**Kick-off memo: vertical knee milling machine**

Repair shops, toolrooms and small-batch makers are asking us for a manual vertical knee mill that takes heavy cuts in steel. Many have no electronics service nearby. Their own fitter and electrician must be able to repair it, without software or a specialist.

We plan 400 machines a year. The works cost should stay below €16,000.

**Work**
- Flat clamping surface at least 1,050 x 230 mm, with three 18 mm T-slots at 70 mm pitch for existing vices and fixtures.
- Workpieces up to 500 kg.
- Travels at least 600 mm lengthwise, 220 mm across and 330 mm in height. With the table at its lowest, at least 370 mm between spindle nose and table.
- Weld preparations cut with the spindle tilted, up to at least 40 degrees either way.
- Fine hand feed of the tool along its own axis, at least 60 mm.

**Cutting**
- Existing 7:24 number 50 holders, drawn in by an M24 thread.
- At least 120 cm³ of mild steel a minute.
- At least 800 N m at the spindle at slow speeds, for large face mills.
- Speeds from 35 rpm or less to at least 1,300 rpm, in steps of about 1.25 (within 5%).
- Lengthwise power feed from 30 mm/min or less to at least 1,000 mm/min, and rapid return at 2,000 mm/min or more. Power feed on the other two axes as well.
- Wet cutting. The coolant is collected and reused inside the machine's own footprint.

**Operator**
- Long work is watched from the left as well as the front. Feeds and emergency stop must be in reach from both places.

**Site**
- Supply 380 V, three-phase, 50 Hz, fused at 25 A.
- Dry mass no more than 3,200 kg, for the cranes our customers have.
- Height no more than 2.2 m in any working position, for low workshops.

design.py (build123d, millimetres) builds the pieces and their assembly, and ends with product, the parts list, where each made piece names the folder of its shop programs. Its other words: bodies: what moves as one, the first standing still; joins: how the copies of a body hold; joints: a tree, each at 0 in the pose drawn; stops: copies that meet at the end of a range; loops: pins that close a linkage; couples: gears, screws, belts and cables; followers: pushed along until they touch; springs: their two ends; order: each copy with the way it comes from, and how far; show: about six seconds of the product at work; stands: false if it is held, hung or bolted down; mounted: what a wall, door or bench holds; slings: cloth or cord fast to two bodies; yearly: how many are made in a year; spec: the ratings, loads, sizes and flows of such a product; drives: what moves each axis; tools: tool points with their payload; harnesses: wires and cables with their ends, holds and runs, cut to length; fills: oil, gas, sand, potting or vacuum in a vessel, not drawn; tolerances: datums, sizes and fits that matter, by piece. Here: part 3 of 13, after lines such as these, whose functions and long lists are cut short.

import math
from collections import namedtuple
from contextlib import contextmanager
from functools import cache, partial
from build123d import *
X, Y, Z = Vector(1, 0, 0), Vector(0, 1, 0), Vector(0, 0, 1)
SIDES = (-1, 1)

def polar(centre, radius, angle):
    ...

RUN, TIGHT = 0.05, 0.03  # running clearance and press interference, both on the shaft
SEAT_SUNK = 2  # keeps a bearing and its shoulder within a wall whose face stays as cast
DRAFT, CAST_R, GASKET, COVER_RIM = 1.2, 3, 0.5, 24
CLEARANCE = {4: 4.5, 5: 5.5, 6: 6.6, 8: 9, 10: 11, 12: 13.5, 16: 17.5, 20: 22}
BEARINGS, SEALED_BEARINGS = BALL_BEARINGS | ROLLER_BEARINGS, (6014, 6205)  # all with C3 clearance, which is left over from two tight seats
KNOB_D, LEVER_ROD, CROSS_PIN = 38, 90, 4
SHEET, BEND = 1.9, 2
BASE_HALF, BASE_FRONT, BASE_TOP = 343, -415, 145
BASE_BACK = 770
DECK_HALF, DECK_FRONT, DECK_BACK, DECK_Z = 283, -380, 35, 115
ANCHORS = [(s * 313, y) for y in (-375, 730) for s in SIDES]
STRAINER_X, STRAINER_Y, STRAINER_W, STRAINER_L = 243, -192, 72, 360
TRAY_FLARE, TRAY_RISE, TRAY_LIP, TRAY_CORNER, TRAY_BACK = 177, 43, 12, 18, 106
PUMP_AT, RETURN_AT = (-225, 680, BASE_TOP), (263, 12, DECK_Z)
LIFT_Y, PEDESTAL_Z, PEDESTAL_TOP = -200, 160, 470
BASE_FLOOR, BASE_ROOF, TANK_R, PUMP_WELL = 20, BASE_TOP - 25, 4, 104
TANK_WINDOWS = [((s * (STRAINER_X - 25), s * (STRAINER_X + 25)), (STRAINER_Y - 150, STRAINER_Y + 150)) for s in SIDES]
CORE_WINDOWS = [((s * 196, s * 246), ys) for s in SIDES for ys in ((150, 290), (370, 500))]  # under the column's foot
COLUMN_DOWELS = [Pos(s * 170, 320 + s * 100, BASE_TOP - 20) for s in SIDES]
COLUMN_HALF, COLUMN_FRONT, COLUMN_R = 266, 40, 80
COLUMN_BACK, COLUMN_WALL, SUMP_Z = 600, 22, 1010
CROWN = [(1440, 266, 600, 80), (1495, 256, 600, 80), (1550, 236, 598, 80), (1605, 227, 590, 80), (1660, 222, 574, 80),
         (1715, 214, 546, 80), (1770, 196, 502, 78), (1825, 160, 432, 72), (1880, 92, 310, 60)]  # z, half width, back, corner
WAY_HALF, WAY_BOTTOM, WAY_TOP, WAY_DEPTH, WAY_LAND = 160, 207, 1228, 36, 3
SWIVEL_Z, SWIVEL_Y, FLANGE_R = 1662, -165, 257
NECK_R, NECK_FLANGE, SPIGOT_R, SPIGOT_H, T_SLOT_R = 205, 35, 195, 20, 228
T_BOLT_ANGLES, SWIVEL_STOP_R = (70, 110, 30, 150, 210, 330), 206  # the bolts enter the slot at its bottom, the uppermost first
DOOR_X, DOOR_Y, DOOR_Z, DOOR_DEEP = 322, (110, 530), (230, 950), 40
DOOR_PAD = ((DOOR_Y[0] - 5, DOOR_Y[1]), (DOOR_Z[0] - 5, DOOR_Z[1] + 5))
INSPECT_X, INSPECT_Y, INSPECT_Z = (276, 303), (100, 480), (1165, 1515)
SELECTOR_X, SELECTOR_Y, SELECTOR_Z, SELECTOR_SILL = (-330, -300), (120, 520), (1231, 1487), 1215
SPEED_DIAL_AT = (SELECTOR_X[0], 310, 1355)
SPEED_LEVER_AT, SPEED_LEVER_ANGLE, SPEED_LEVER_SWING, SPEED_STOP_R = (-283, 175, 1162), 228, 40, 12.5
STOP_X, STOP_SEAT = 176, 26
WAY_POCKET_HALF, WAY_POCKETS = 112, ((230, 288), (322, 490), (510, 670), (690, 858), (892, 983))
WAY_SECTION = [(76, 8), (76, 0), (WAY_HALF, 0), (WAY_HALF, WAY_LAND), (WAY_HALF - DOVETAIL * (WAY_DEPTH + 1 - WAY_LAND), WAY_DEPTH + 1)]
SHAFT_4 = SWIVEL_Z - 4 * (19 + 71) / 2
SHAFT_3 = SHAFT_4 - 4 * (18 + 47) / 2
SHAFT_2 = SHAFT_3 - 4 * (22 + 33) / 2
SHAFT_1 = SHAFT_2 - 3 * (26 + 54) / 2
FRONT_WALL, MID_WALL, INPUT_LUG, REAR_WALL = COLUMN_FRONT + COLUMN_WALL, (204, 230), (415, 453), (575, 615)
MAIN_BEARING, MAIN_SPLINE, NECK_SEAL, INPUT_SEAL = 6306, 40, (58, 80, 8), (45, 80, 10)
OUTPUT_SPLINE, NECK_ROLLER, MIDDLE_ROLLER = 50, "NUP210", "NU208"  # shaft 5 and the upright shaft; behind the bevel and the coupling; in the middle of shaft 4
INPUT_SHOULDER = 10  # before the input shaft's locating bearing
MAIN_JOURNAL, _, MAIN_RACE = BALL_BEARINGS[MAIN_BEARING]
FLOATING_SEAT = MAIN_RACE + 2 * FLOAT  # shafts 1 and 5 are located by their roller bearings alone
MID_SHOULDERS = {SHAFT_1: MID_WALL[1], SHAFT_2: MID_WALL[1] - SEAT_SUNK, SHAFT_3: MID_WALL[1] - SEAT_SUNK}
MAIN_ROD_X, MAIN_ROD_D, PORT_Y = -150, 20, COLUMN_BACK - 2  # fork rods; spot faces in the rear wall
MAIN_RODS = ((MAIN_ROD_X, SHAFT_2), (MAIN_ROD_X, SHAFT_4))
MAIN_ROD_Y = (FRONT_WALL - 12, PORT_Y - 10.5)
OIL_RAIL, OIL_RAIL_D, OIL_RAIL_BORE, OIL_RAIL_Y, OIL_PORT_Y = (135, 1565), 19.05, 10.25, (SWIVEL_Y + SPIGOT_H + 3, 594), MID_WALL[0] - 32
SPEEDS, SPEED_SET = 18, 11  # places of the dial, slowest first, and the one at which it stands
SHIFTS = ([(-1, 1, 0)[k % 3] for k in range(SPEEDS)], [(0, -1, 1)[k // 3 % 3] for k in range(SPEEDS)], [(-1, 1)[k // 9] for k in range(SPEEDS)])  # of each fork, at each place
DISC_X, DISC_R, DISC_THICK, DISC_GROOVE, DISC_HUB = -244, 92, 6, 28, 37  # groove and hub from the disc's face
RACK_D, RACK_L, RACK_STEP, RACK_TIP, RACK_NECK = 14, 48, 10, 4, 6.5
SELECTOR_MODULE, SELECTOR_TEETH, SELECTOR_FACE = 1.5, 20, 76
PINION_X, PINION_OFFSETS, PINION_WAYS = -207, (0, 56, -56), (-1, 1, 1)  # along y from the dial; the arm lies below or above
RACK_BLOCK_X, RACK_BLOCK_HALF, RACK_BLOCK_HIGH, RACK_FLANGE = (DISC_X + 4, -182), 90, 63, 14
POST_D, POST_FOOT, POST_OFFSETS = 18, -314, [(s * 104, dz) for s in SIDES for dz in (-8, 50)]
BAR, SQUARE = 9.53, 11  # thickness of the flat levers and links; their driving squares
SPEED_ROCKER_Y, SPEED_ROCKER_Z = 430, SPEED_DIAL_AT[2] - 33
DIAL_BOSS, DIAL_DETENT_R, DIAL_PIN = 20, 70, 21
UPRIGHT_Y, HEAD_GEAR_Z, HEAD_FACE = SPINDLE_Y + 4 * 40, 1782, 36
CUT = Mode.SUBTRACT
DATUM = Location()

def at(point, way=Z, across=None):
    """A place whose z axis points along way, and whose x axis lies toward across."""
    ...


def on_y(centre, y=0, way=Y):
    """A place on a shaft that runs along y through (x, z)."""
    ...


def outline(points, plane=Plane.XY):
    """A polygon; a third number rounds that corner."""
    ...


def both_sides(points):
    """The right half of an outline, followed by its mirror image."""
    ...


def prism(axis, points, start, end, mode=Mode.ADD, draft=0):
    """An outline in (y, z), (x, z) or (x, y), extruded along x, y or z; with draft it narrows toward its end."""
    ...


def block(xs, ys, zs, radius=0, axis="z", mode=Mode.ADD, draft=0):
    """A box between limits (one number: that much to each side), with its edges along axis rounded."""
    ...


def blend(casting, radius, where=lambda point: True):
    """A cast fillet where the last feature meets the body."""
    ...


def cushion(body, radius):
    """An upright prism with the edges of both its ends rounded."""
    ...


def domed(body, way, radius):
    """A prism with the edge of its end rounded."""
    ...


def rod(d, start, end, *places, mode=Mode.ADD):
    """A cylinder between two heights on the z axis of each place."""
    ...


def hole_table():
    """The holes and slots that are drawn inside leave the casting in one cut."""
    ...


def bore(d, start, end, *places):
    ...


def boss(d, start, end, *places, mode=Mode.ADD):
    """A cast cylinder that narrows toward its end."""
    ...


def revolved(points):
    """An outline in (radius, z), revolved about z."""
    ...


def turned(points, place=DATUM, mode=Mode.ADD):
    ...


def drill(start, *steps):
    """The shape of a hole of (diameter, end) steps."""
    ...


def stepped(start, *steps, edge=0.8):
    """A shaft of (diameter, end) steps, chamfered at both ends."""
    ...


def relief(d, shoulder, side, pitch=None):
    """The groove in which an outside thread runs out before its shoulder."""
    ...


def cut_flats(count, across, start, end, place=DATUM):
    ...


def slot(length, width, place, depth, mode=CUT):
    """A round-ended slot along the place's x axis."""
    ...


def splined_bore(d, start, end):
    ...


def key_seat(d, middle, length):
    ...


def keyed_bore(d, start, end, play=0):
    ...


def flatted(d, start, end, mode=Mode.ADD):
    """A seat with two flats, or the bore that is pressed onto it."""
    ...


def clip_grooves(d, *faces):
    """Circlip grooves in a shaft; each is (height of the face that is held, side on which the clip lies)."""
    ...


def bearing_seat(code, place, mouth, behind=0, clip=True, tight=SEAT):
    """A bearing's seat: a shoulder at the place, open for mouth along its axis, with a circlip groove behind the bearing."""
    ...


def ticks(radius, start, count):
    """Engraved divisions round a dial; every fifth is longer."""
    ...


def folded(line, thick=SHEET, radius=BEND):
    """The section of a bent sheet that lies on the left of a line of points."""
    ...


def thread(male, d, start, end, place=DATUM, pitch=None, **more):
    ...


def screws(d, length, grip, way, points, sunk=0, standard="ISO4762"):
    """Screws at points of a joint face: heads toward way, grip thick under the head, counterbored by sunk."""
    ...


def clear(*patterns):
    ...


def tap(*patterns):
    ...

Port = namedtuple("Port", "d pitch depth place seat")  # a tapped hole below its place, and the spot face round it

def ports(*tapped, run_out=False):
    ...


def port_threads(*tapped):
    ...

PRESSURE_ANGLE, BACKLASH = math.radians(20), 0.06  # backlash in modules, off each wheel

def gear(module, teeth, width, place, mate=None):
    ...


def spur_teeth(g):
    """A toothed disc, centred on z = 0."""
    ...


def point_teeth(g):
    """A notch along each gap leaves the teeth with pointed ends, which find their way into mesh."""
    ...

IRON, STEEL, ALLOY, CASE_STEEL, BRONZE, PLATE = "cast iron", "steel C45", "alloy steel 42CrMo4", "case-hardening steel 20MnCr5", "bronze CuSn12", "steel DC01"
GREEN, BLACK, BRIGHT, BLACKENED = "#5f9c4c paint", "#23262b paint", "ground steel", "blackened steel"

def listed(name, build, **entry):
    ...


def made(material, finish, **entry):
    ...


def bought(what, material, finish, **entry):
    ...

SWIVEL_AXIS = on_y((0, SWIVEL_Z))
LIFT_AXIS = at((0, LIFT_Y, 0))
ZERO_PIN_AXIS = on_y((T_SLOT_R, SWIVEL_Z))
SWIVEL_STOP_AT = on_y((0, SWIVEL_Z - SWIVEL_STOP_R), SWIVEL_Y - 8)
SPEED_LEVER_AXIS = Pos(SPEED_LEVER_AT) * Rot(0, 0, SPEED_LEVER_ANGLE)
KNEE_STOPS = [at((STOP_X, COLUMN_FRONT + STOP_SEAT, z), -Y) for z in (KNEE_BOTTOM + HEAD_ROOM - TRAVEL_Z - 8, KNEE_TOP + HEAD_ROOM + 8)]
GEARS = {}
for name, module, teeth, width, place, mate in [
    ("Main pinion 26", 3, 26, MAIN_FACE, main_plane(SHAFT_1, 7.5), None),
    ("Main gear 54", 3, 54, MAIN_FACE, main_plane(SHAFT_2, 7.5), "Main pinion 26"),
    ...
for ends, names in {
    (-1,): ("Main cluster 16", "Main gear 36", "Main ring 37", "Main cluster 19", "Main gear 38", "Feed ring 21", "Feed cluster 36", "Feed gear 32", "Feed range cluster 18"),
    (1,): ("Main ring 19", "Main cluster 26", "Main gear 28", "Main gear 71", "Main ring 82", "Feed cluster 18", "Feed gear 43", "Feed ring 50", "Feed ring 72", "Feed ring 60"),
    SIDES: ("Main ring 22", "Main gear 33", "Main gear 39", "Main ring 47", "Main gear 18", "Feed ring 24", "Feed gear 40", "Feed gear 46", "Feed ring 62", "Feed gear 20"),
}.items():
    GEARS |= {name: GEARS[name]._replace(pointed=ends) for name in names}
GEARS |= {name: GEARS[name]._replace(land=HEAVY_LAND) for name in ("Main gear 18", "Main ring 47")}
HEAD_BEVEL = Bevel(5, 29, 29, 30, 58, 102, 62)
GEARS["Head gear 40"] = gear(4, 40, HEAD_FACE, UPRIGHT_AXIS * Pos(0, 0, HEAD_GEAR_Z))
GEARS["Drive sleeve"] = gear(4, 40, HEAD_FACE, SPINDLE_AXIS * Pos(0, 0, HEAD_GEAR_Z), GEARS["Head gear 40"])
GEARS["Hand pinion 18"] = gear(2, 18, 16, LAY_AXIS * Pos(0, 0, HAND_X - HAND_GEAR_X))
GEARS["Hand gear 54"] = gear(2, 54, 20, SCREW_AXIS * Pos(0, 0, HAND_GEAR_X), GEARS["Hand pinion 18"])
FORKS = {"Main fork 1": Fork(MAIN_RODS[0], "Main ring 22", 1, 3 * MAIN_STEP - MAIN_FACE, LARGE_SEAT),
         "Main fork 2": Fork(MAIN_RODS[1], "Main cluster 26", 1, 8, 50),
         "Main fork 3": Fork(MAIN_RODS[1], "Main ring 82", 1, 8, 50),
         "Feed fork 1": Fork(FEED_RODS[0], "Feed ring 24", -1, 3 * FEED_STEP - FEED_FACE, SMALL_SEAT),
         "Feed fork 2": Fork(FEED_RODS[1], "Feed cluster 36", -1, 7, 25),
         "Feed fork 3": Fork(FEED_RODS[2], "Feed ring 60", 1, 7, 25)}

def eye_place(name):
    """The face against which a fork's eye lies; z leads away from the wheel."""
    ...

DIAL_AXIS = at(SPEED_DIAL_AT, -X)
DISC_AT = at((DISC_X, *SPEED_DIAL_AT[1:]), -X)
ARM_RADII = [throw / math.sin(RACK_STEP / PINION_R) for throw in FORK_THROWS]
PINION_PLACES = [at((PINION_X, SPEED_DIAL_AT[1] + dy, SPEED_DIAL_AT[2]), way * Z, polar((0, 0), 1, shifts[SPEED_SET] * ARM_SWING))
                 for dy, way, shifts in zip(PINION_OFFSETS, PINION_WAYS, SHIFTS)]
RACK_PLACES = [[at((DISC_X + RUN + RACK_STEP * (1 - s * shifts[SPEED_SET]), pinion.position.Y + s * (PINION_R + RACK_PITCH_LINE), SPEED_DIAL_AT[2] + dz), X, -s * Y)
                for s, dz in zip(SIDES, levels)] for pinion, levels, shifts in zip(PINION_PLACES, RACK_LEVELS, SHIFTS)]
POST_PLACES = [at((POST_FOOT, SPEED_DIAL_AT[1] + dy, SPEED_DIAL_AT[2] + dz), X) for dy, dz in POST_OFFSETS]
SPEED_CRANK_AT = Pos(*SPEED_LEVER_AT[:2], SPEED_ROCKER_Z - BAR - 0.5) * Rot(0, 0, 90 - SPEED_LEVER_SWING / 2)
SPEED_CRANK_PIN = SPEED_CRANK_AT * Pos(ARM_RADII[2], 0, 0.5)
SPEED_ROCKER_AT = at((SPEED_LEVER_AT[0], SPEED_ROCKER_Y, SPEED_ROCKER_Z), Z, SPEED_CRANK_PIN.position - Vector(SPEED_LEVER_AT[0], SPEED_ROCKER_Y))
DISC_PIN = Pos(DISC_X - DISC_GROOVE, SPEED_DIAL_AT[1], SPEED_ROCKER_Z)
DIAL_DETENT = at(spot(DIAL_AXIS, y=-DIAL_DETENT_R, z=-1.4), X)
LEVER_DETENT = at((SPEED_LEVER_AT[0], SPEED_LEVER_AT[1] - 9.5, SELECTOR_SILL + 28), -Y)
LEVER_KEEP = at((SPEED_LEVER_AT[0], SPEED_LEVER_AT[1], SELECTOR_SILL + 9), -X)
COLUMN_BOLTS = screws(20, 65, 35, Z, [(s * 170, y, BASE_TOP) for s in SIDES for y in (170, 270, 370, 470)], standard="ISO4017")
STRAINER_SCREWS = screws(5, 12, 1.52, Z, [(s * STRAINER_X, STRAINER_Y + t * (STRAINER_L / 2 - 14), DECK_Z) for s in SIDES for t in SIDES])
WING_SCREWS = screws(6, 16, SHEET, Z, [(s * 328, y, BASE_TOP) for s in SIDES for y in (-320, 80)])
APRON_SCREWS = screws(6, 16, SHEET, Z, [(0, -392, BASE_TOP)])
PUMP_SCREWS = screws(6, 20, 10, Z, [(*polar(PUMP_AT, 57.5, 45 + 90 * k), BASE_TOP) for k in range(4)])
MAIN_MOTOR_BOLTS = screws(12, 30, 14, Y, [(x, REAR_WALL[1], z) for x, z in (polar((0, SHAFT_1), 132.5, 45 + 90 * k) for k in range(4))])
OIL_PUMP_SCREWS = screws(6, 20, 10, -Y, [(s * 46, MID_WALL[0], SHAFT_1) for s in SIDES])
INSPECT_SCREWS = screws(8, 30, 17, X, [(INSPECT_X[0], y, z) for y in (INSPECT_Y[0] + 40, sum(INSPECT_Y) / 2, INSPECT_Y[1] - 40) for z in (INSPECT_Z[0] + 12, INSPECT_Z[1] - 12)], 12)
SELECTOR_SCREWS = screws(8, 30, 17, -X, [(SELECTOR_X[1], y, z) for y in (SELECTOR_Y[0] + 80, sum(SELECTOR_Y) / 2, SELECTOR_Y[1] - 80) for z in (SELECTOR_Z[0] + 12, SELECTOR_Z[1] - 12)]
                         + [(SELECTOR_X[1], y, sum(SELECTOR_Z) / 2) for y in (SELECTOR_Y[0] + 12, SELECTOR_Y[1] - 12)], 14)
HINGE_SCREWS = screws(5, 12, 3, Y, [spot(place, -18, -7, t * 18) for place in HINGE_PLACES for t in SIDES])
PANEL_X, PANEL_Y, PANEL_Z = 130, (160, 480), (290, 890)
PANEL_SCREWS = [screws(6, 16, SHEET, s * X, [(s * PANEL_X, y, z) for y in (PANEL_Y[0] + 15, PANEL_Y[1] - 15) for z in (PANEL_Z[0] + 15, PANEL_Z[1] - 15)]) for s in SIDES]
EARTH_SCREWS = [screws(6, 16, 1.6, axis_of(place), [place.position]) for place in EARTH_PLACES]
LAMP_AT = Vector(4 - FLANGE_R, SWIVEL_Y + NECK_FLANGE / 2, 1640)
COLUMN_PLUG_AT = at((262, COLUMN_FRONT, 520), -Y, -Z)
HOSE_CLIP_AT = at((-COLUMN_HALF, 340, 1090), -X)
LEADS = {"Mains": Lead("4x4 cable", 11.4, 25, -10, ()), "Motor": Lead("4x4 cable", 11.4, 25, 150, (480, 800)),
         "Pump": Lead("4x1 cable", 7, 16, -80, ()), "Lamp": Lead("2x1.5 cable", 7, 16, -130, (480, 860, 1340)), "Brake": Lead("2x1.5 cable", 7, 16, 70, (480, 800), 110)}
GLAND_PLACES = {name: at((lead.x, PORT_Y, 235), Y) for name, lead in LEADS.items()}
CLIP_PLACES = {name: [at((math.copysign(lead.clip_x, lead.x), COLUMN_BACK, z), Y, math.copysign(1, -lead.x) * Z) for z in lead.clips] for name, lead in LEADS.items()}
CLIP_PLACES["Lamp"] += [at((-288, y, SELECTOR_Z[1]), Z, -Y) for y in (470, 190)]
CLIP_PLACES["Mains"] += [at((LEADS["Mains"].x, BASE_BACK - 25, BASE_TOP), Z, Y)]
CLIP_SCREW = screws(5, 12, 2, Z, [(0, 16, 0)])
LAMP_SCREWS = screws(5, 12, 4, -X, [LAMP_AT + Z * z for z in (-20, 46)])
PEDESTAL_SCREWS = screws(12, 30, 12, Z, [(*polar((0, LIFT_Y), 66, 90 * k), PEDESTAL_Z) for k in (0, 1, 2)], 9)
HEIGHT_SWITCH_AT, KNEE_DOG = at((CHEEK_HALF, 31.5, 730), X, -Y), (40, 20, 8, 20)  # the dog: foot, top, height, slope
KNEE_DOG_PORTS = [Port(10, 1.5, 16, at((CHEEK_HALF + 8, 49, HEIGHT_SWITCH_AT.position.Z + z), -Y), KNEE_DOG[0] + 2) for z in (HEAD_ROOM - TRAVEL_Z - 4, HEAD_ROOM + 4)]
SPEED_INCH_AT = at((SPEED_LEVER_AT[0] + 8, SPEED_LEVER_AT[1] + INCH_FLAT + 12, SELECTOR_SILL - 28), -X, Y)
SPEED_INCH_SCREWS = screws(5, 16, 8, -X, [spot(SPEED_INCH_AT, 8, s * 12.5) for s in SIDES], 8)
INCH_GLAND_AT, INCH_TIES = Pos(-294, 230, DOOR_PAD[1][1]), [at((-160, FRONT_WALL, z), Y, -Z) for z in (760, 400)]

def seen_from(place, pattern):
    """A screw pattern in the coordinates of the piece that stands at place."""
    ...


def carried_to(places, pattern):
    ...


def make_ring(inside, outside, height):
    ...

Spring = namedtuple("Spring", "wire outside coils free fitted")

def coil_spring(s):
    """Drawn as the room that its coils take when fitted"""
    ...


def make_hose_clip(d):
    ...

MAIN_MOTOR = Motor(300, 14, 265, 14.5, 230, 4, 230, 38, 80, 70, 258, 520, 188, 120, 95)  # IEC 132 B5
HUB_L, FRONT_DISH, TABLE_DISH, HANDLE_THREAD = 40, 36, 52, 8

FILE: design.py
# A spring holds each slide's handwheel off its shaft's cross pin, so that it hangs still on its oiled bush under power, while the pin turns in a greased room of the hub.
# It drives only while it is pulled toward the operator: an arm that leans on it can't engage it.
WHEEL_PULL, WHEEL_BACK, WHEEL_COLLAR, WHEEL_JOURNAL, WHEEL_SHOULDER, WHEEL_SLOT = 6, 4.5, 23, 15, 8, 5.5
WHEEL_GAP, WHEEL_PIN_L, WHEEL_WASHER, WHEEL_BUSH = WHEEL_BACK + 0.5, 40, 32, (WHEEL_JOURNAL, 17, 20)
WHEEL_SPRING, WHEEL_PIN = Spring(1.2, 20.7, 3, 28, 16), at((0, 0, WHEEL_SHOULDER / 2), X)
WHEEL_RECESSES = ((22, HUB_L - WHEEL_PULL), (WHEEL_WASHER + 1, HUB_L))  # for the spring and its washer


def handwheel(d, rim_z):
    """A round rim on one spoke along +x and a web opposite, which is tapped for a handle. The hub begins 4.5 below z = 0."""
    rim, start = d / 2 - 8, HUB_L - 16
    with BuildPart() as wheel:
        web = outline([(20, start - 3), (rim, rim_z - 3), (rim, rim_z + 3), (20, start + 3)], Plane.XZ)
        revolve(web.moved(Rot(0, 0, 120)), Axis.Z, 120)
        rib = outline([(18, start - 5), (rim + 1, rim_z - 4), (rim + 1, rim_z + 4.5), (18, start + 4)], Plane.XZ)
        for angle in (120, 240):  # along each edge of the web
            extrude(rib.moved(Rot(0, 0, angle)), 2.5, both=True)
        turned([(0, -WHEEL_BACK), (25, -WHEEL_BACK), (26, HUB_L, 5), (0, HUB_L)])
        with Locations(Pos(0, 0, rim_z) * Rot(0, 0, 60)):
            Torus(rim, 8)
        for x, z, wide, thick in ((18, start, 13, 7), (rim, rim_z, 10, 5)):
            with BuildSketch(Plane.YZ.offset(x)):
                with Locations((0, z)):
                    Ellipse(wide, thick)
        loft()
        rod(22, rim_z - 10, rim_z + 7, Pos(14 - rim, 0, 0))
        bore(HANDLE_THREAD, 0, 2 * HUB_L, Pos(14 - rim, 0, 0))
        add(drill(-WHEEL_BACK, (WHEEL_COLLAR, 0), (WHEEL_PIN_L + 2.5, WHEEL_SHOULDER - 0.5), (WHEEL_COLLAR, WHEEL_SHOULDER + 0.5),
                  (WHEEL_BUSH[1] - TIGHT, HUB_L - WHEEL_SPRING.fitted), *WHEEL_RECESSES), mode=CUT)
        block(30, WHEEL_SLOT / 2, (-WHEEL_BACK, 0), mode=CUT)
        block(WHEEL_SLOT / 2, 30, (-WHEEL_BACK, 0), mode=CUT)
    return wheel.part


@made(IRON, "chrome")
def make_front_handwheel():
    return handwheel(232, FRONT_DISH)


@made(IRON, "chrome")
def make_table_handwheel():
    return handwheel(245, TABLE_DISH)


@made(STEEL, "chrome")
def make_wheel_washer():
    with BuildPart() as washer:
        stepped(0, (WHEEL_WASHER, 4))
        bore(CLEARANCE[8], 0, 4)
    return washer.part


@made("spring steel", "steel")
def make_wheel_spring():
    return coil_spring(WHEEL_SPRING)


def wheel_steps(hub):
    """The last steps of a shaft whose handwheel has its z = 0 at hub."""
    return (WHEEL_COLLAR - RUN, hub + WHEEL_SHOULDER), (WHEEL_JOURNAL - RUN, hub + HUB_L)


def wheel_hole(end):
    """For the screw of a handwheel whose washer lies at end."""
    add(drill(end, (8, end - 19), (6.8, end - 22)), mode=CUT)


def wheel_seat(end):
    bore(CROSS_PIN, -20, 20, Pos(0, 0, end - HUB_L) * WHEEL_PIN)
    wheel_hole(end)


def wheel_thread(end):
    return thread(False, 8, end - 19, end - 0.5)


def dial_threads(wide, length, shaft):
    return [thread(False, 6, shaft / 2, shaft / 2 + 14, at((0, 0, (wide + length) / 2), -X))]


def dial(d, wide, collar, length, shaft, divisions, *recess):
    """A graduated drum with a collar that a set screw holds on the shaft."""
    with BuildPart() as drum:
        turned([(0, 0), (d / 2, 0), (d / 2, wide / 2), (d / 2 - 1, wide / 2), (d / 2 - 1, wide / 2 + 2), (d / 2, wide / 2 + 2), (d / 2, wide - 3), (d / 2 - 3, wide),
                (collar / 2, wide), (collar / 2, length - 1), (collar / 2 - 1, length), (0, length)])
        bore(shaft, 0, length)
        if recess:
            add(drill(0, *recess), mode=CUT)  # covers the bearings' lock nut
        bore(6, 0, d, at((0, 0, (wide + length) / 2), -X))
        ticks(d / 2, 0, divisions)
    return drum.part


def necked_cluster(name, seat, end, d, fork, length):
    """A sleeve wheel with a neck for its fork's eye."""
    f, g = FORKS[fork], GEARS[name]
    face = (eye_place(fork).position - g.place.position).Y
    with BuildPart() as wheel:
        spur_teeth(g)
        flatted(seat, 0, end)
        rod(f.eye, face, face + f.side * length)
        clip_grooves(f.eye, (face + f.side * f.width, f.side))
        splined_bore(d, -100, 100)
        point_teeth(g)
    return wheel.part


# ---------------------------------------------------------------- base, tray, coolant
def base_body():
    """The base's outside, with the sunk deck and the boss for the pedestal."""
    spread = BASE_TOP * math.tan(math.radians(DRAFT))
    with BuildPart(mode=Mode.PRIVATE) as body:
        block(BASE_HALF + spread, (BASE_FRONT - spread, BASE_BACK + spread), (0, BASE_TOP), 25, draft=DRAFT)
        add(domed(block(DECK_HALF, (DECK_FRONT, DECK_BACK), (DECK_Z, BASE_TOP), 12, mode=Mode.PRIVATE, draft=-2), -Z, CAST_R), mode=CUT)
        turned([(0, DECK_Z - 5), (112, DECK_Z - 5), (112, DECK_Z), (101, DECK_Z, 10), (86, PEDESTAL_Z), (0, PEDESTAL_Z)], LIFT_AXIS)
    return body.part


def coolant_tank(top=BASE_TOP):
    """Cells between ribs, joined by holes, and their windows up to top."""
    with BuildPart(mode=Mode.PRIVATE) as tank:
        add([cushion(block(xs, ys, (roof, BASE_FLOOR), 20, mode=Mode.PRIVATE, draft=DRAFT), TANK_R) for xs in ((-315, -190), (-150, 150), (190, 315))
             for ys, roof in (((-350, 50), DECK_Z - 22), ((72, 320), BASE_ROOF), ((340, 585), BASE_ROOF))])
        add(cushion(block(285, (607, 742), (BASE_ROOF, BASE_FLOOR), 20, mode=Mode.PRIVATE, draft=DRAFT), TANK_R))
        rod(50, 0, 620, *[on_y((x, 50)) for x in (-238, 0, 238)])
        rod(50, -200, 200, *[at((0, y, 50), X) for y in (-290, -40, 220, 420)])
        boss(110, BASE_TOP, 0, LIFT_AXIS, mode=CUT)
        add([block(xs, ys, (80, top), 12, mode=Mode.PRIVATE, draft=DRAFT) for xs, ys in TANK_WINDOWS + CORE_WINDOWS])
        boss(PUMP_WELL, 100, top, Pos(*PUMP_AT[:2], 0))
    return tank.part


RETURN_PORT = Port(24, 1.5, 24, at(RETURN_AT), 0)
BASE_EYES = screws(16, 27, 0, Z, [(x, y, BASE_TOP) for x, _ in ANCHORS[:2] for y in (-260, 640)])  # for eye bolts DIN 580, which lift the base alone


@made(IRON, GREEN, threads=port_threads(RETURN_PORT))
def make_base():
    with BuildPart() as base:
        add(base_body())
        add(coolant_tank(), mode=CUT)
        with hole_table():
            bore(62, BASE_FLOOR, PEDESTAL_Z, LIFT_AXIS)  # the lifting screw's well
            bore(22, 0, BASE_TOP, *[Pos(x, y, 0) for x, y in ANCHORS])  # foundation holes
            bore(16, 0, 20, *COLUMN_DOWELS)
            ports(RETURN_PORT)
            tap(COLUMN_BOLTS, STRAINER_SCREWS, WING_SCREWS, APRON_SCREWS, PUMP_SCREWS, PEDESTAL_SCREWS, BASE_EYES, carried_to(CLIP_PLACES["Mains"], CLIP_SCREW))
    return base.part


@made(PLATE, BLACK)
def make_strainer():
    with BuildPart() as strainer:
        with BuildSketch():
            RectangleRounded(STRAINER_W, STRAINER_L, 8)
            with GridLocations(1, 14, 1, 21):
                Rectangle(40, 3, mode=CUT)
            with GridLocations(1, STRAINER_L - 28, 1, 2):
                Circle(CLEARANCE[5] / 2, mode=CUT)
        extrude(amount=STRAINER_SCREWS.grip)
    return strainer.part


def tray_section(inner, edge):
    """A flange on the base's rim, the flare and a lip turned down, measured outward."""
    top = BASE_TOP + TRAY_RISE
    return folded([(inner, BASE_TOP), (edge, BASE_TOP), (edge + TRAY_FLARE, top), (edge + TRAY_FLARE, top - TRAY_LIP)])


@made(PLATE, GREEN)
def make_right_tray_wing():
    with BuildPart() as wing:
        prism("y", tray_section(DECK_HALF, BASE_HALF), BASE_FRONT + TRAY_CORNER, TRAY_BACK)
        bore(50, 0, 200, Pos(*ANCHORS[1], 0))
        clear(WING_SCREWS)
    return wing.part


@made(PLATE, GREEN)
def make_left_tray_wing():
    right = make_right_tray_wing()
    with BuildPart() as wing:
        mirror(right, Plane.YZ)
    return wing.part


@made(PLATE, GREEN)
def make_tray_apron():
    with BuildPart() as apron:
        prism("x", [(-u, v, r) for u, v, r in tray_section(-DECK_FRONT, -BASE_FRONT)], TRAY_CORNER - BASE_HALF, BASE_HALF - TRAY_CORNER)
        for s in SIDES:
            block((s * DECK_HALF, s * BASE_HALF), (BASE_FRONT + TRAY_CORNER, 0), (0, 200), mode=CUT)
        bore(50, 0, 200, *[Pos(x, y, 0) for x, y in ANCHORS[:2]])
        clear(APRON_SCREWS)
    return apron.part


CORNER_TILT = math.atan2(TRAY_RISE, TRAY_FLARE / math.sqrt(2))
CORNER_PLACES = [Pos(s * (BASE_HALF - TRAY_CORNER / 2), BASE_FRONT + TRAY_CORNER / 2, BASE_TOP) * Rot(0, 0, 180 + s * 45) * Rot(math.degrees(CORNER_TILT), 0, 0) for s in SIDES]


@made(PLATE, GREEN)
def make_tray_corner():
    near, far = (width / math.sqrt(2) - 0.62 for width in (TRAY_CORNER, TRAY_CORNER + TRAY_FLARE))
    slope = TRAY_RISE / math.sin(CORNER_TILT)
    with BuildPart() as corner:
        prism("x", folded([(0, 0), (slope, 0), polar((slope, 0), TRAY_LIP, -90 - math.degrees(CORNER_TILT))]), -far, far)
        prism("z", both_sides([(near, 0), (far - 6 * (far - near) / slope, slope - 6), (far - 6 * (far - near) / slope, slope + TRAY_LIP)]), -2 * TRAY_LIP, SHEET, Mode.INTERSECT)
    return corner.part


@made(PLATE, GREEN)
def make_tray_end():
    with BuildPart() as end:
        prism("y", [(0, 0), (TRAY_FLARE, TRAY_RISE - 2), (TRAY_FLARE, TRAY_RISE + 2), (0, TRAY_RISE + 2)], -SHEET / 2, SHEET / 2)
    return end.part


listed("Anchor stud", partial(make_ring, 0, 10, 255), bought="anchor stud M10, 255 above the floor", material="mild steel", finish="zinc steel", threads=[thread(True, 10, 0, 255)])

PUMP_PORT, PUMP_GLAND, HOSE_D = at((0, 70, 30), Y), at((68, 50, 104), Y), 14


@bought("three-phase coolant pump 90 W 380 V, 25 L/min, stem 120", "aluminium", "grey paint", grams=3200, threads=[thread(False, 20, -15, 0, PUMP_PORT, 1.5)])
def make_coolant_pump():
    with BuildPart() as pump:
        turned([(0, -110), (19, -110), (19, -120), (48, -120), (48, -80), (25, -80), (25, 0), (65, 0), (65, 10), (36, 10), (36, 58), (50, 58), (50, 150, 8), (0, 150)])
        block((42, 86), 32, (72, 136))  # terminal box
        rod(19, -20, 0, PUMP_GLAND)
        rod(36, -70, 0, PUMP_PORT)
        bore(20, -15, 0, PUMP_PORT)
        clear(seen_from(at(PUMP_AT), PUMP_SCREWS))
    return pump.part


listed("Hose clip", partial(make_hose_clip, HOSE_D), bought="one-screw clip for hose 14", material="pa6", finish="black plastic")


# ---------------------------------------------------------------- column
# Spot-faced blind threads for eye bolts DIN 580: M30 (3,200 kg) over the whole machine's centre of mass, M24 over the column's own.
COLUMN_EYES = [Port(30, 3.5, 51, Pos(0, -5, SWIVEL_Z + NECK_R - 4), 67), Port(24, 3, 41, Pos(0, 240, CROWN[-1][0] - 2), 52)]


def column_body(wall=0):
    """The column's skin, or the room a wall inside it: straight up to the shoulder, then the crown."""
    rows = [(z - wall * (k / (len(CROWN) - 1)) ** 2, half - wall, back - wall, r - wall) for k, (z, half, back, r) in enumerate(CROWN)]
    sections = [outline(both_sides([(half, COLUMN_FRONT + wall, r), (half, back, r)]), Plane.XY.offset(z)).face() for z, half, back, r in rows]
    trunk = Solid.extrude(sections[0], Z * ((SUMP_Z if wall else BASE_TOP) - CROWN[0][0]))
    return trunk.fuse(Solid.make_loft([section.outer_wire() for section in sections]))


def column_throat():
    """The rib that sweeps forward from the ways to the underside of the neck."""
    with BuildPart(mode=Mode.PRIVATE) as throat:
        prism("x", [(20, WAY_TOP - 70), (20, 1400, 110), (SWIVEL_Y + 20, 1442), (SWIVEL_Y + 20, 1560), (55, 1560), (55, WAY_TOP - 70)], -115, 115)
        rim = [e for e in throat.edges() if abs(e.center().X) > 114 and SWIVEL_Y + 30 < e.center().Y < 25 and e.center().Z < 1500]
        fillet(rim, 19)
    return throat.part


def throat_room():
    """The hollow behind the ways and the throat, through which the neck's oil runs back to the sump."""
    ways, throat, open_to = WAY_SECTION[0][1] + COLUMN_WALL, 20 + COLUMN_WALL, FRONT_WALL + 8
    with BuildPart(mode=Mode.PRIVATE) as room:
        prism("x", [(open_to, SUMP_Z + 5), (ways, SUMP_Z + 5, 10), (ways, WAY_TOP - 80, 20), (throat, WAY_TOP - 60, 20), (throat, 1417, 132), (-70, 1446, 10), (-70, 1530), (10, 1530),
                    (28, 1490, 20), (28, SHAFT_4 - 57, 10), (open_to, SHAFT_4 - 57)], -92, 92)
        fillet([e for e in room.edges() if abs(e.center().X) > 91 and e.center().Z < 1529 and e.center().Y < open_to - 1], 6)
    return room.part


def gear_chamber():
    """The room for the spindle gearbox, less the walls that carry its bearings."""
    with BuildPart(mode=Mode.PRIVATE) as room:
        add(column_body(COLUMN_WALL))
        block(300, MID_WALL, (SUMP_Z, 1900), mode=CUT)
        rod(132, INPUT_LUG[0] - INPUT_SHOULDER, COLUMN_BACK, on_y((0, SHAFT_1)), mode=CUT)  # dry tunnel of the coupling
        block(50, INPUT_LUG, (SUMP_Z - 40, SHAFT_1), mode=CUT)
        block(75, REAR_WALL, (SUMP_Z, SHAFT_4 + 60), mode=CUT)
        rod(60, *MID_WALL, *[on_y((s * 150, SUMP_Z + 35)) for s in SIDES])
        block((-230, -125), MID_WALL, (1275, 1450), 15, "y")  # lets the selector through
        bore(40, -6, 6, KNEE_STOPS[1])  # boss behind the knee's stop
    return room.part


def column_pattern():
    """The column's outside."""
    neck_back = SWIVEL_Y + NECK_FLANGE
    with BuildPart(mode=Mode.PRIVATE) as column:
        add(column_body())
        turned([(0, SWIVEL_Y), (FLANGE_R, SWIVEL_Y), (FLANGE_R, neck_back, 6), (NECK_R, neck_back, 6), (NECK_R, 160), (0, 160)], SWIVEL_AXIS)
        blend(column, 22)
        add(column_throat())
        prism("z", both_sides([(*WAY_SECTION[0], CAST_R), *WAY_SECTION[1:], (WAY_SECTION[-1][0], 50)]), WAY_BOTTOM, WAY_TOP)
        bore(140, -1, 20, on_y((0, WAY_TOP + 24)))  # scoop between the ways
        # Pads for the doors, the covers and the motor
        block(DOOR_X, *DOOR_PAD, 4, "x")
        blend(column, 2 * CAST_R)
        block((150, INSPECT_X[0]), INSPECT_Y, INSPECT_Z, 25, "x")
        block((SELECTOR_X[1], -150), SELECTOR_Y, (SELECTOR_SILL, SELECTOR_Z[1]), 20, "x")
        rod(44, COLUMN_FRONT - DOOR_Y[0] - 5, 0, COLUMN_PLUG_AT)
        rod(KNEE_DOG[0] - 2, -22, 2, *[port.place for port in KNEE_DOG_PORTS])
        add(revolved([(0, COLUMN_BACK - 10), (155, COLUMN_BACK - 10), (155, REAR_WALL[1]), (0, REAR_WALL[1])]).moved(at((0, 0, SHAFT_1), Y, Z))
            + block(60, REAR_WALL, (SHAFT_1, SHAFT_4 + 60), 40, "y", Mode.PRIVATE))
        blend(column, 2 * CAST_R)
        add(block((-2, 46), (-36, 22), (-12, 0), 4, mode=Mode.PRIVATE).moved(SPEED_INCH_AT))  # pad of the inching switch
        turned([(0, SWIVEL_Y), (180, SWIVEL_Y), (180, -98, 10), (62, -98, 3), (58, -105), (0, -105)], SWIVEL_AXIS, CUT)  # room for the head's bevels
        block((-300, LAMP_AT.X), (SWIVEL_Y, neck_back), (1550, 1750), mode=CUT)
    return column.part


def upper_core(prints=0):
    """The gear chamber with its two windows, the hollow of the neck and the coupling's tunnel."""
    with BuildPart(mode=Mode.PRIVATE) as core:
        add(gear_chamber())
        block((150, INSPECT_X[0] + prints), (INSPECT_Y[0] + 20, INSPECT_Y[1] - 20), (INSPECT_Z[0] + 23, INSPECT_Z[1] - 23), 15, "x")
        block((SELECTOR_X[1] - prints, -190), (SELECTOR_Y[0] + 22, SELECTOR_Y[1] - 22), (SELECTOR_Z[0] + 24, SELECTOR_Z[1] - 24), 15, "x")
        add(throat_room())
        turned([(0, -105), (31, -105), (31, -58, 4), (60, -58, 4), (64, -76, 6), (180, -76, 15), (180, 15, 15), (110, 15), (110, FRONT_WALL + 1), (0, FRONT_WALL + 1)], SWIVEL_AXIS)
        turned([(0, INPUT_LUG[0] - INPUT_SHOULDER - 1), (32, INPUT_LUG[0] - INPUT_SHOULDER - 1), (32, INPUT_LUG[1] + 5, 4), (49, INPUT_LUG[1] + 5, 4), (49, REAR_WALL[1] + prints), (0, REAR_WALL[1] + prints)], on_y((0, SHAFT_1)))
        for eye in COLUMN_EYES:
            turned([(0, 0), (eye.d, 0), (eye.d, -eye.depth - 24, 15), (0, -eye.depth - 24)], eye.place, CUT)
    return core.part


def lower_core(prints=0):
    """The two electrical bays, and the pockets between the ribs behind the ways."""
    with BuildPart(mode=Mode.PRIVATE) as core:
        block(COLUMN_HALF - COLUMN_WALL, (FRONT_WALL, COLUMN_BACK - COLUMN_WALL), (BASE_TOP + COLUMN_BOLTS.grip, SUMP_Z - COLUMN_WALL), COLUMN_R - COLUMN_WALL)
        block(120, (140, 500), (BASE_TOP - prints, 200), 40)
        block(DOOR_X + prints, (DOOR_Y[0] + 30, DOOR_Y[1] - 30), (DOOR_Z[0] + 30, DOOR_Z[1] - 30), 20, "x")
        for z in (PANEL_Z[0] + 15, PANEL_Z[1] - 15):
            block(PANEL_X, (FRONT_WALL - 5, COLUMN_BACK - 10), (z - 12, z + 12), mode=CUT)  # shelves that tie the walls and carry the panels
        rod(120, PANEL_Z[0], PANEL_Z[1], Pos(0, 320, 0))
        bore(40, -6, 6, KNEE_STOPS[0])
        add([domed(block(WAY_POCKET_HALF, (FRONT_WALL + 1, WAY_SECTION[0][1] + COLUMN_WALL), zs, 15, "y", Mode.PRIVATE), -Y, 8) for zs in WAY_POCKETS])
        for s in SIDES:
            block((s * (DOOR_X - 24), s * (DOOR_X - 10)), (DOOR_Y[0] + 14, DOOR_Y[0] + 31), (sum(DOOR_Z) / 2 - 45, sum(DOOR_Z) / 2 + 45))  # lock keeps
    return core.part


SPEED_STOP_AT = Pos(SPEED_LEVER_AT) * Pos(0, SPEED_STOP_R, 0)
SIGHT_GLASS_AT = at((COLUMN_HALF - 2, 320, SUMP_Z + 55), X)
COLUMN_FILLER_AT, COLUMN_DRAIN_AT = on_y((130, 1400), PORT_Y), on_y((165, SUMP_Z + 14), PORT_Y)

ROD_PLUG_PLACES = [on_y(centre, PORT_Y) for centre in MAIN_RODS]
NECK_BEARING = on_y((0, SWIVEL_Z), UPRIGHT_Y + HEAD_BEVEL.back + BEARINGS[NECK_ROLLER][2], -Y)
MIDDLE_BEARING = on_y((0, SHAFT_4), MID_WALL[1] - BEARINGS[MIDDLE_ROLLER][2])
NECK_DRAIN_AT, NECK_DRAIN_D = on_y((0, SWIVEL_Z - 166), -110), 18  # the head's oil runs back through the neck's wall
PLUG_THREAD, PLUG_FLANGE, PLUG_L, RING_THREAD = 76, 83, 13.5, 95
BEARING_PLUG_PLACES = [on_y((0, z), REAR_WALL[0] + MAIN_RACE) for z in (SHAFT_2, SHAFT_3, SHAFT_4)]
BEARING_RING_PLACES = [place * Pos(0, 0, BEARINGS[NECK_ROLLER][2]) for place in (NECK_BEARING, on_y((0, SHAFT_1), INPUT_LUG[0]))]
SEAT_PORTS = [*[Port(PLUG_THREAD, 1.5, 11, place * Pos(0, 0, PLUG_L), PLUG_FLANGE + 1) for place in BEARING_PLUG_PLACES], *[Port(RING_THREAD, 1.5, 14, place * Pos(0, 0, 18), 0) for place in BEARING_RING_PLACES],
              *[Port(24, 1.5, 13, place, 32) for place in ROD_PLUG_PLACES]]
COLUMN_PORTS = [Port(27, 1.5, 22, SIGHT_GLASS_AT, 40), Port(24, 1.5, 22, COLUMN_FILLER_AT, 40), Port(24, 1.5, 22, COLUMN_DRAIN_AT, 32),
                *[Port(lead.gland, 1.5, 22, GLAND_PLACES[name], 40) for name, lead in LEADS.items()],
                Port(25, 1.5, 14, COLUMN_PLUG_AT, 0), Port(6, 1, 12, LEVER_KEEP * Pos(0, 0, SPEED_LEVER_AT[0] - SELECTOR_X[1]), 0),
                Port(8, 1.25, 37, LEVER_DETENT * Pos(0, 0, 33.5), 10), Port(16, 1.5, 14, INCH_GLAND_AT, 0)]


@made("cast iron GJL-300", GREEN, threads=port_threads(*COLUMN_PORTS, *SEAT_PORTS, *KNEE_DOG_PORTS, *COLUMN_EYES))
def make_column():
    with BuildPart() as column:
        add(column_pattern())
        add([upper_core(), lower_core()], mode=CUT)
        with hole_table():
            bore(2 * SPIGOT_R, SWIVEL_Y, SWIVEL_Y + SPIGOT_H + 1, SWIVEL_AXIS)  # register for the head
            bore(CLEARANCE[16], SWIVEL_Y, SWIVEL_Y + NECK_FLANGE, *[on_y(polar((0, SWIVEL_Z), T_SLOT_R, a)) for a in T_BOLT_ANGLES])
            bore(12, SWIVEL_Y, SWIVEL_Y + 16, ZERO_PIN_AXIS)
            bore(8, 0, 20, SWIVEL_STOP_AT)
            # Bearing seats
            bearing_seat(NECK_ROLLER, NECK_BEARING, 30, 12, clip=False)
            bearing_seat(MIDDLE_ROLLER, MIDDLE_BEARING, MID_WALL[1] - MIDDLE_BEARING.position.Y, 10, clip=False)
            bore(BEARINGS[MAIN_BEARING][1] + 1, -10, 0, MIDDLE_BEARING)  # lets the boring bar through to the front seat
            bearing_seat(MAIN_BEARING, on_y((0, SWIVEL_Z), MID_WALL[0] + FLOATING_SEAT, -Y), FLOATING_SEAT, 10, clip=False, tight=0)
            bearing_seat(MAIN_BEARING, on_y((0, SHAFT_4), FRONT_WALL - MAIN_RACE), MAIN_RACE + 1, 3, clip=False)
            bearing_seat(NECK_ROLLER, on_y((0, SHAFT_1), INPUT_LUG[0]), INPUT_LUG[1] - INPUT_LUG[0], INPUT_SHOULDER, clip=False)
            bearing_seat(MAIN_BEARING, on_y((0, SHAFT_1), MID_SHOULDERS[SHAFT_1] - FLOATING_SEAT), FLOATING_SEAT, 10, clip=False, tight=0)
            for z in (SHAFT_2, SHAFT_3):
                bearing_seat(MAIN_BEARING, on_y((0, z), MID_SHOULDERS[z] - MAIN_RACE), MAIN_RACE + SEAT_SUNK, 10, clip=False)
            for z in (SHAFT_2, SHAFT_3, SHAFT_4):
                bearing_seat(MAIN_BEARING, on_y((0, z), REAR_WALL[0]), 40, clip=False, tight=0)
            bore(108, INPUT_LUG[1], REAR_WALL[1], on_y((0, SHAFT_1)))
            bore(MAIN_MOTOR.spigot, REAR_WALL[1] - 5, REAR_WALL[1], on_y((0, SHAFT_1)))  # IEC 132 B5 bell
            bore(MAIN_ROD_D, MAIN_ROD_Y[0], COLUMN_BACK, *map(on_y, MAIN_RODS))
            bore(OIL_RAIL_D + RUN, OIL_RAIL_Y[0], COLUMN_BACK + 1, on_y(OIL_RAIL))
            bore(NECK_DRAIN_D, 0, 50, NECK_DRAIN_AT)
            bore(16, SELECTOR_SILL - SPEED_LEVER_AT[2], 100, SPEED_LEVER_AXIS)
            bore(4, 0, SELECTOR_SILL - SPEED_LEVER_AT[2] + 12, SPEED_STOP_AT)
            bore(16, 0, STOP_SEAT + 1, *KNEE_STOPS)
            bore(16, 0, 60, *COLUMN_DOWELS)
            bore(23.5, COLUMN_FRONT - DOOR_Y[0] - 31, 0, COLUMN_PLUG_AT)
            ports(*COLUMN_PORTS)
            bore(14.5, -40, 0, INCH_GLAND_AT)
            ports(*SEAT_PORTS, *KNEE_DOG_PORTS, *COLUMN_EYES, run_out=True)
            clear(COLUMN_BOLTS)
            tap(MAIN_MOTOR_BOLTS, OIL_PUMP_SCREWS, INSPECT_SCREWS, SELECTOR_SCREWS, HINGE_SCREWS, LAMP_SCREWS, SPEED_INCH_SCREWS, *PANEL_SCREWS, *EARTH_SCREWS,
                carried_to([HOSE_CLIP_AT, *CLIP_PLACES["Motor"], *CLIP_PLACES["Brake"], *CLIP_PLACES["Lamp"]], CLIP_SCREW))
    return column.part


def cast_cover(pad, face, ys, zs, radius):
    """A dished cover on the column's side, from the gasket on its pad to its outer face."""
    out = math.copysign(1, face)
    add(domed(block((pad + out * GASKET, face), ys, zs, radius, "x", Mode.PRIVATE, DRAFT), out * X, 9))
    add(domed(block((pad + out * GASKET, face - out * 10), *[(a + COVER_RIM, b - COVER_RIM) for a, b in (ys, zs)], 15, "x", Mode.PRIVATE, 3), out * X, 5), mode=CUT)


def cover_gasket(ys, zs, radius, pattern):
    with BuildPart() as gasket:
        block(ys, zs, (0, GASKET), radius)
        block((ys[0] + 23, ys[1] - 23), (zs[0] + 23, zs[1] - 23), (0, GASKET), 15, mode=CUT)
        bore(CLEARANCE[pattern.d], 0, GASKET, *[Pos(place.position.Y, place.position.Z, 0) for place in pattern.places])
    return gasket.part


@made("card", "card")  # oil-proof gasket paper
def make_inspection_gasket():
    return cover_gasket(INSPECT_Y, INSPECT_Z, 25, INSPECT_SCREWS)


@made("card", "card")
def make_selector_gasket():
    return cover_gasket(SELECTOR_Y, SELECTOR_Z, 20, SELECTOR_SCREWS)


def inspection_cover_casting():
    with BuildPart(mode=Mode.PRIVATE) as cover:
        cast_cover(*INSPECT_X, INSPECT_Y, INSPECT_Z, 25)
    return cover.part


@made(IRON, GREEN)
def make_inspection_cover():
    with BuildPart() as cover:
        add(inspection_cover_casting())
        clear(INSPECT_SCREWS)
    return cover.part


# ---------------------------------------------------------------- speed selector
LUG_TOP, LUG_HALF = SPEED_LEVER_AT[0] + 14, 15
CRANK_SLOT = (SPEED_CRANK_AT.position.Z - RUN, SPEED_CRANK_AT.position.Z + BAR + 0.45)
SELECTOR_PORTS = [*[Port(10, 1.5, 12, place, 0) for place in POST_PLACES], Port(8, 1.25, 20, DIAL_DETENT * Pos(0, 0, 18.6), 0), Port(8, 1.25, 15, SPEED_ROCKER_AT * Pos(0, 0, -RUN), 0)]


def selector_cover_casting():
    floor = SELECTOR_X[0] + 10
    with BuildPart(mode=Mode.PRIVATE) as cover:
        cast_cover(*SELECTOR_X[::-1], SELECTOR_Y, SELECTOR_Z, 20)
        # Inside: bosses for the dial, its detent and the posts, lugs for the crank and the rocker.
        boss(44, -10, -DIAL_BOSS, DIAL_AXIS)
        boss(22, -10, -DIAL_BOSS, DIAL_AXIS * Pos(0, -DIAL_DETENT_R, 0))
        boss(26, floor - POST_FOOT, 0, *POST_PLACES)
        for y, zs in ((SPEED_LEVER_AT[1], (CRANK_SLOT[0] - 18, CRANK_SLOT[1] + 9)), (SPEED_ROCKER_Y, (SPEED_ROCKER_Z - 26, SPEED_ROCKER_Z + 3))):
            block((floor, LUG_TOP), (y - LUG_HALF, y + LUG_HALF), zs, 4, "x", draft=DRAFT)
    return cover.part


@made(IRON, GREEN, threads=port_threads(*SELECTOR_PORTS))
def make_selector_cover():
    with BuildPart() as cover:
        add(selector_cover_casting())
        for y, zs in ((SPEED_LEVER_AT[1], CRANK_SLOT), (SPEED_ROCKER_Y, (SPEED_ROCKER_Z - RUN, SPEED_ROCKER_Z + 5))):
            block((SPEED_LEVER_AT[0] - 20, LUG_TOP), (y - LUG_HALF, y + LUG_HALF), zs, mode=CUT)
        with hole_table():
            bore(20, -DIAL_BOSS, 0, DIAL_AXIS)
            bore(16, -20, 0, SPEED_CRANK_AT)
            bore(6.8, -28, 0, SPEED_ROCKER_AT)
            bore(8.5, -15, 0, *POST_PLACES)
            ports(*SELECTOR_PORTS)
            clear(SELECTOR_SCREWS)
    return cover.part


SPEED_DIAL_R = 92


@made(IRON, BLACK)
def make_speed_dial():
    with BuildPart() as wheel:
        turned([(0, 0.1), (SPEED_DIAL_R, 0.1), (SPEED_DIAL_R, 10), (22, 14), (22, 28), (36, 34), (36, 55, 9), (0, 55)])
        bore(20, 0, 32)
        bore(CROSS_PIN, -30, 30, at((0, 0, DIAL_PIN), X))
        bore(4, 0, 3, *[Pos(*polar((0, 0), DIAL_DETENT_R, 360 * k / SPEEDS - 90), 0) for k in range(SPEEDS)])  # for the detent's ball
        ticks(SPEED_DIAL_R, 0.1, SPEEDS)
    return wheel.part


DIAL_CLIP, DIAL_KEY = (-DIAL_BOSS - RUN, -1), SELECTOR_X[0] - DISC_X + 30


@made(STEEL, BRIGHT)
def make_dial_shaft():
    shoulder = SELECTOR_X[0] - RACK_BLOCK_X[0] + 1
    with BuildPart() as shaft:
        stepped(shoulder - 11, (12 - RUN, shoulder), (20 - RUN, 30))
        key_seat(20, DIAL_KEY, 28)
        clip_grooves(20, DIAL_CLIP)
        bore(CROSS_PIN, -10, 10, at((0, 0, DIAL_PIN), X))
    return shaft.part


def disc_holes(disc, pairs, table):
    """A rack's tip, or its neck as well, passes where the rack is to stay back."""
    holes = {RACK_TIP: [], RACK_NECK: []}
    for racks, shifts in zip(pairs, table):
        for s, rack in zip(SIDES, racks):
            on_disc = (disc.inverse() * rack).position
            for k, shift in enumerate(shifts):
                if s * shift >= 0:
                    holes[RACK_NECK if shift else RACK_TIP].append(Rot(0, 0, 360 * (k - SPEED_SET) / SPEEDS) * Pos(on_disc.X, on_disc.Y, 0))
    for d, places in holes.items():
        bore(d + 0.5, 0, DISC_THICK, *places)


@made(STEEL, BLACKENED)
def make_selector_disc():
    with BuildPart() as disc:
        stepped(0, (2 * DISC_R, DISC_THICK), (44, DISC_GROOVE - 4.1), (32, DISC_GROOVE + 4.1), (44, DISC_HUB), edge=0.5)
        keyed_bore(20, 0, DISC_HUB, RUN)
        disc_holes(DISC_AT, RACK_PLACES, SHIFTS)
    return disc.part


@made(IRON, "cast iron")
def make_rack_block():
    (front, back), (_, y, z), wide = RACK_BLOCK_X, SPEED_DIAL_AT, RACK_BLOCK_HALF + 26
    with BuildPart() as body:
        prism("z", [(v, y + u) for u, v in both_sides([(wide, front), (wide, front + RACK_FLANGE), (RACK_BLOCK_HALF, front + RACK_FLANGE), (RACK_BLOCK_HALF, back)])],
              z - RACK_BLOCK_HIGH, z + RACK_BLOCK_HIGH)
        bore(RACK_D, -50, 100, *[rack for pair in RACK_PLACES for rack in pair])
        add([drill(-RACK_BLOCK_HIGH, (34, PINION_SHOULDER), (16, RACK_BLOCK_HIGH)).moved(place) for place in PINION_PLACES], mode=CUT)
        bore(12, front, PINION_X, at((0, y, z), X))
        bore(12, 0, 100, *POST_PLACES)
    return body.part


POST_L, PINION_SHOULDER = RACK_BLOCK_X[0] - POST_FOOT, RACK_BLOCK_HIGH - 18
POST_END, PINION_END = POST_L + RACK_FLANGE - 1, RACK_BLOCK_HIGH + BAR - 0.5


@made(STEEL, BLACKENED, threads=[thread(True, 10, -10, -3), thread(True, 10, POST_END + 3, POST_END + 15)])
def make_selector_post():
    with BuildPart() as post:
        stepped(-10, (10, 0), (POST_D, POST_L), (12 - RUN, POST_END), (10, POST_END + 15))
        relief(10, 0, -1)
        relief(10, POST_END, 1)
        bore(5, -10, 10, at((0, 0, POST_L / 2), X))  # for a tommy bar
    return post.part


RACK_GAPS = [PINION_X - DISC_X - RUN - RACK_STEP + k * math.pi * SELECTOR_MODULE for k in range(-4, 5)]


def round_rack(d, module, gaps, shoulder, step, end):
    """Teeth toward +x, and a tip of two steps before the shoulder."""
    half = lambda height: (math.pi / 4 + BACKLASH / 2) * module + height * math.tan(PRESSURE_ANGLE)
    gap = both_sides([(half(h), h) for h in (-1.25 * module, module)])
    stepped(shoulder - 2 * step, (RACK_TIP, shoulder - step), (RACK_NECK, shoulder), (d - RUN, end), edge=0.5)
    add([prism("y", [(d / 2 - module + h, z + w) for w, h in gap], -d, d, Mode.PRIVATE) for z in gaps], mode=CUT)


@made(ALLOY, BRIGHT)
def make_selector_rack():
    with BuildPart() as rack:
        round_rack(RACK_D, SELECTOR_MODULE, RACK_GAPS, 0, RACK_STEP, RACK_L)
    return rack.part


SELECTOR_PINION = gear(SELECTOR_MODULE, SELECTOR_TEETH, SELECTOR_FACE, DATUM)


@made(ALLOY, "steel", threads=[thread(True, 10, PINION_END + 3, PINION_END + 14)])
def make_selector_pinion():
    with BuildPart() as pinion:
        stepped(-RACK_BLOCK_HIGH, (34 - RUN, 10 - RACK_BLOCK_HIGH), (22, PINION_SHOULDER - RUN), (16 - RUN, PINION_END), (10, PINION_END + 14))
        relief(10, PINION_END, 1)
        cut_flats(4, SQUARE - RUN, RACK_BLOCK_HIGH + RUN, PINION_END)
        spur_teeth(SELECTOR_PINION)
    return pinion.part


def flat_arm(radius):
    """A square hole at the origin, a pin's hole toward +x."""
    with BuildPart() as arm:
        prism("z", [(0, -13), (radius, -10), (radius, 10), (0, 13)], 0, BAR)
        rod(26, 0, BAR)
        rod(20, 0, BAR, Pos(radius, 0, 0))
        block(SQUARE / 2, SQUARE / 2, (0, BAR), mode=CUT)
        bore(10, 0, BAR, Pos(radius, 0, 0))
    return arm.part


@made(STEEL, BLACKENED)
def make_long_selector_arm():
    return flat_arm(ARM_RADII[0])


@made(STEEL, BLACKENED)
def make_short_selector_arm():
    return flat_arm(ARM_RADII[2])


@made(STEEL, BLACKENED)
def make_selector_rocker():
    disc_pin, crank_pin = (Pos(*list((SPEED_ROCKER_AT.inverse() * pin).position)[:2], 0) for pin in (DISC_PIN, SPEED_CRANK_PIN))
    with BuildPart() as rocker:
        slot(crank_pin.position.X + 25, 24, Pos(crank_pin.position.X / 2 + 0.5, 0, 0), BAR, Mode.ADD)
        bore(10, 0, BAR)
        bore(8, 0, BAR, disc_pin)
        slot(17, 10 + RUN, crank_pin * Pos(-2, 0, 0), BAR)
    return rocker.part
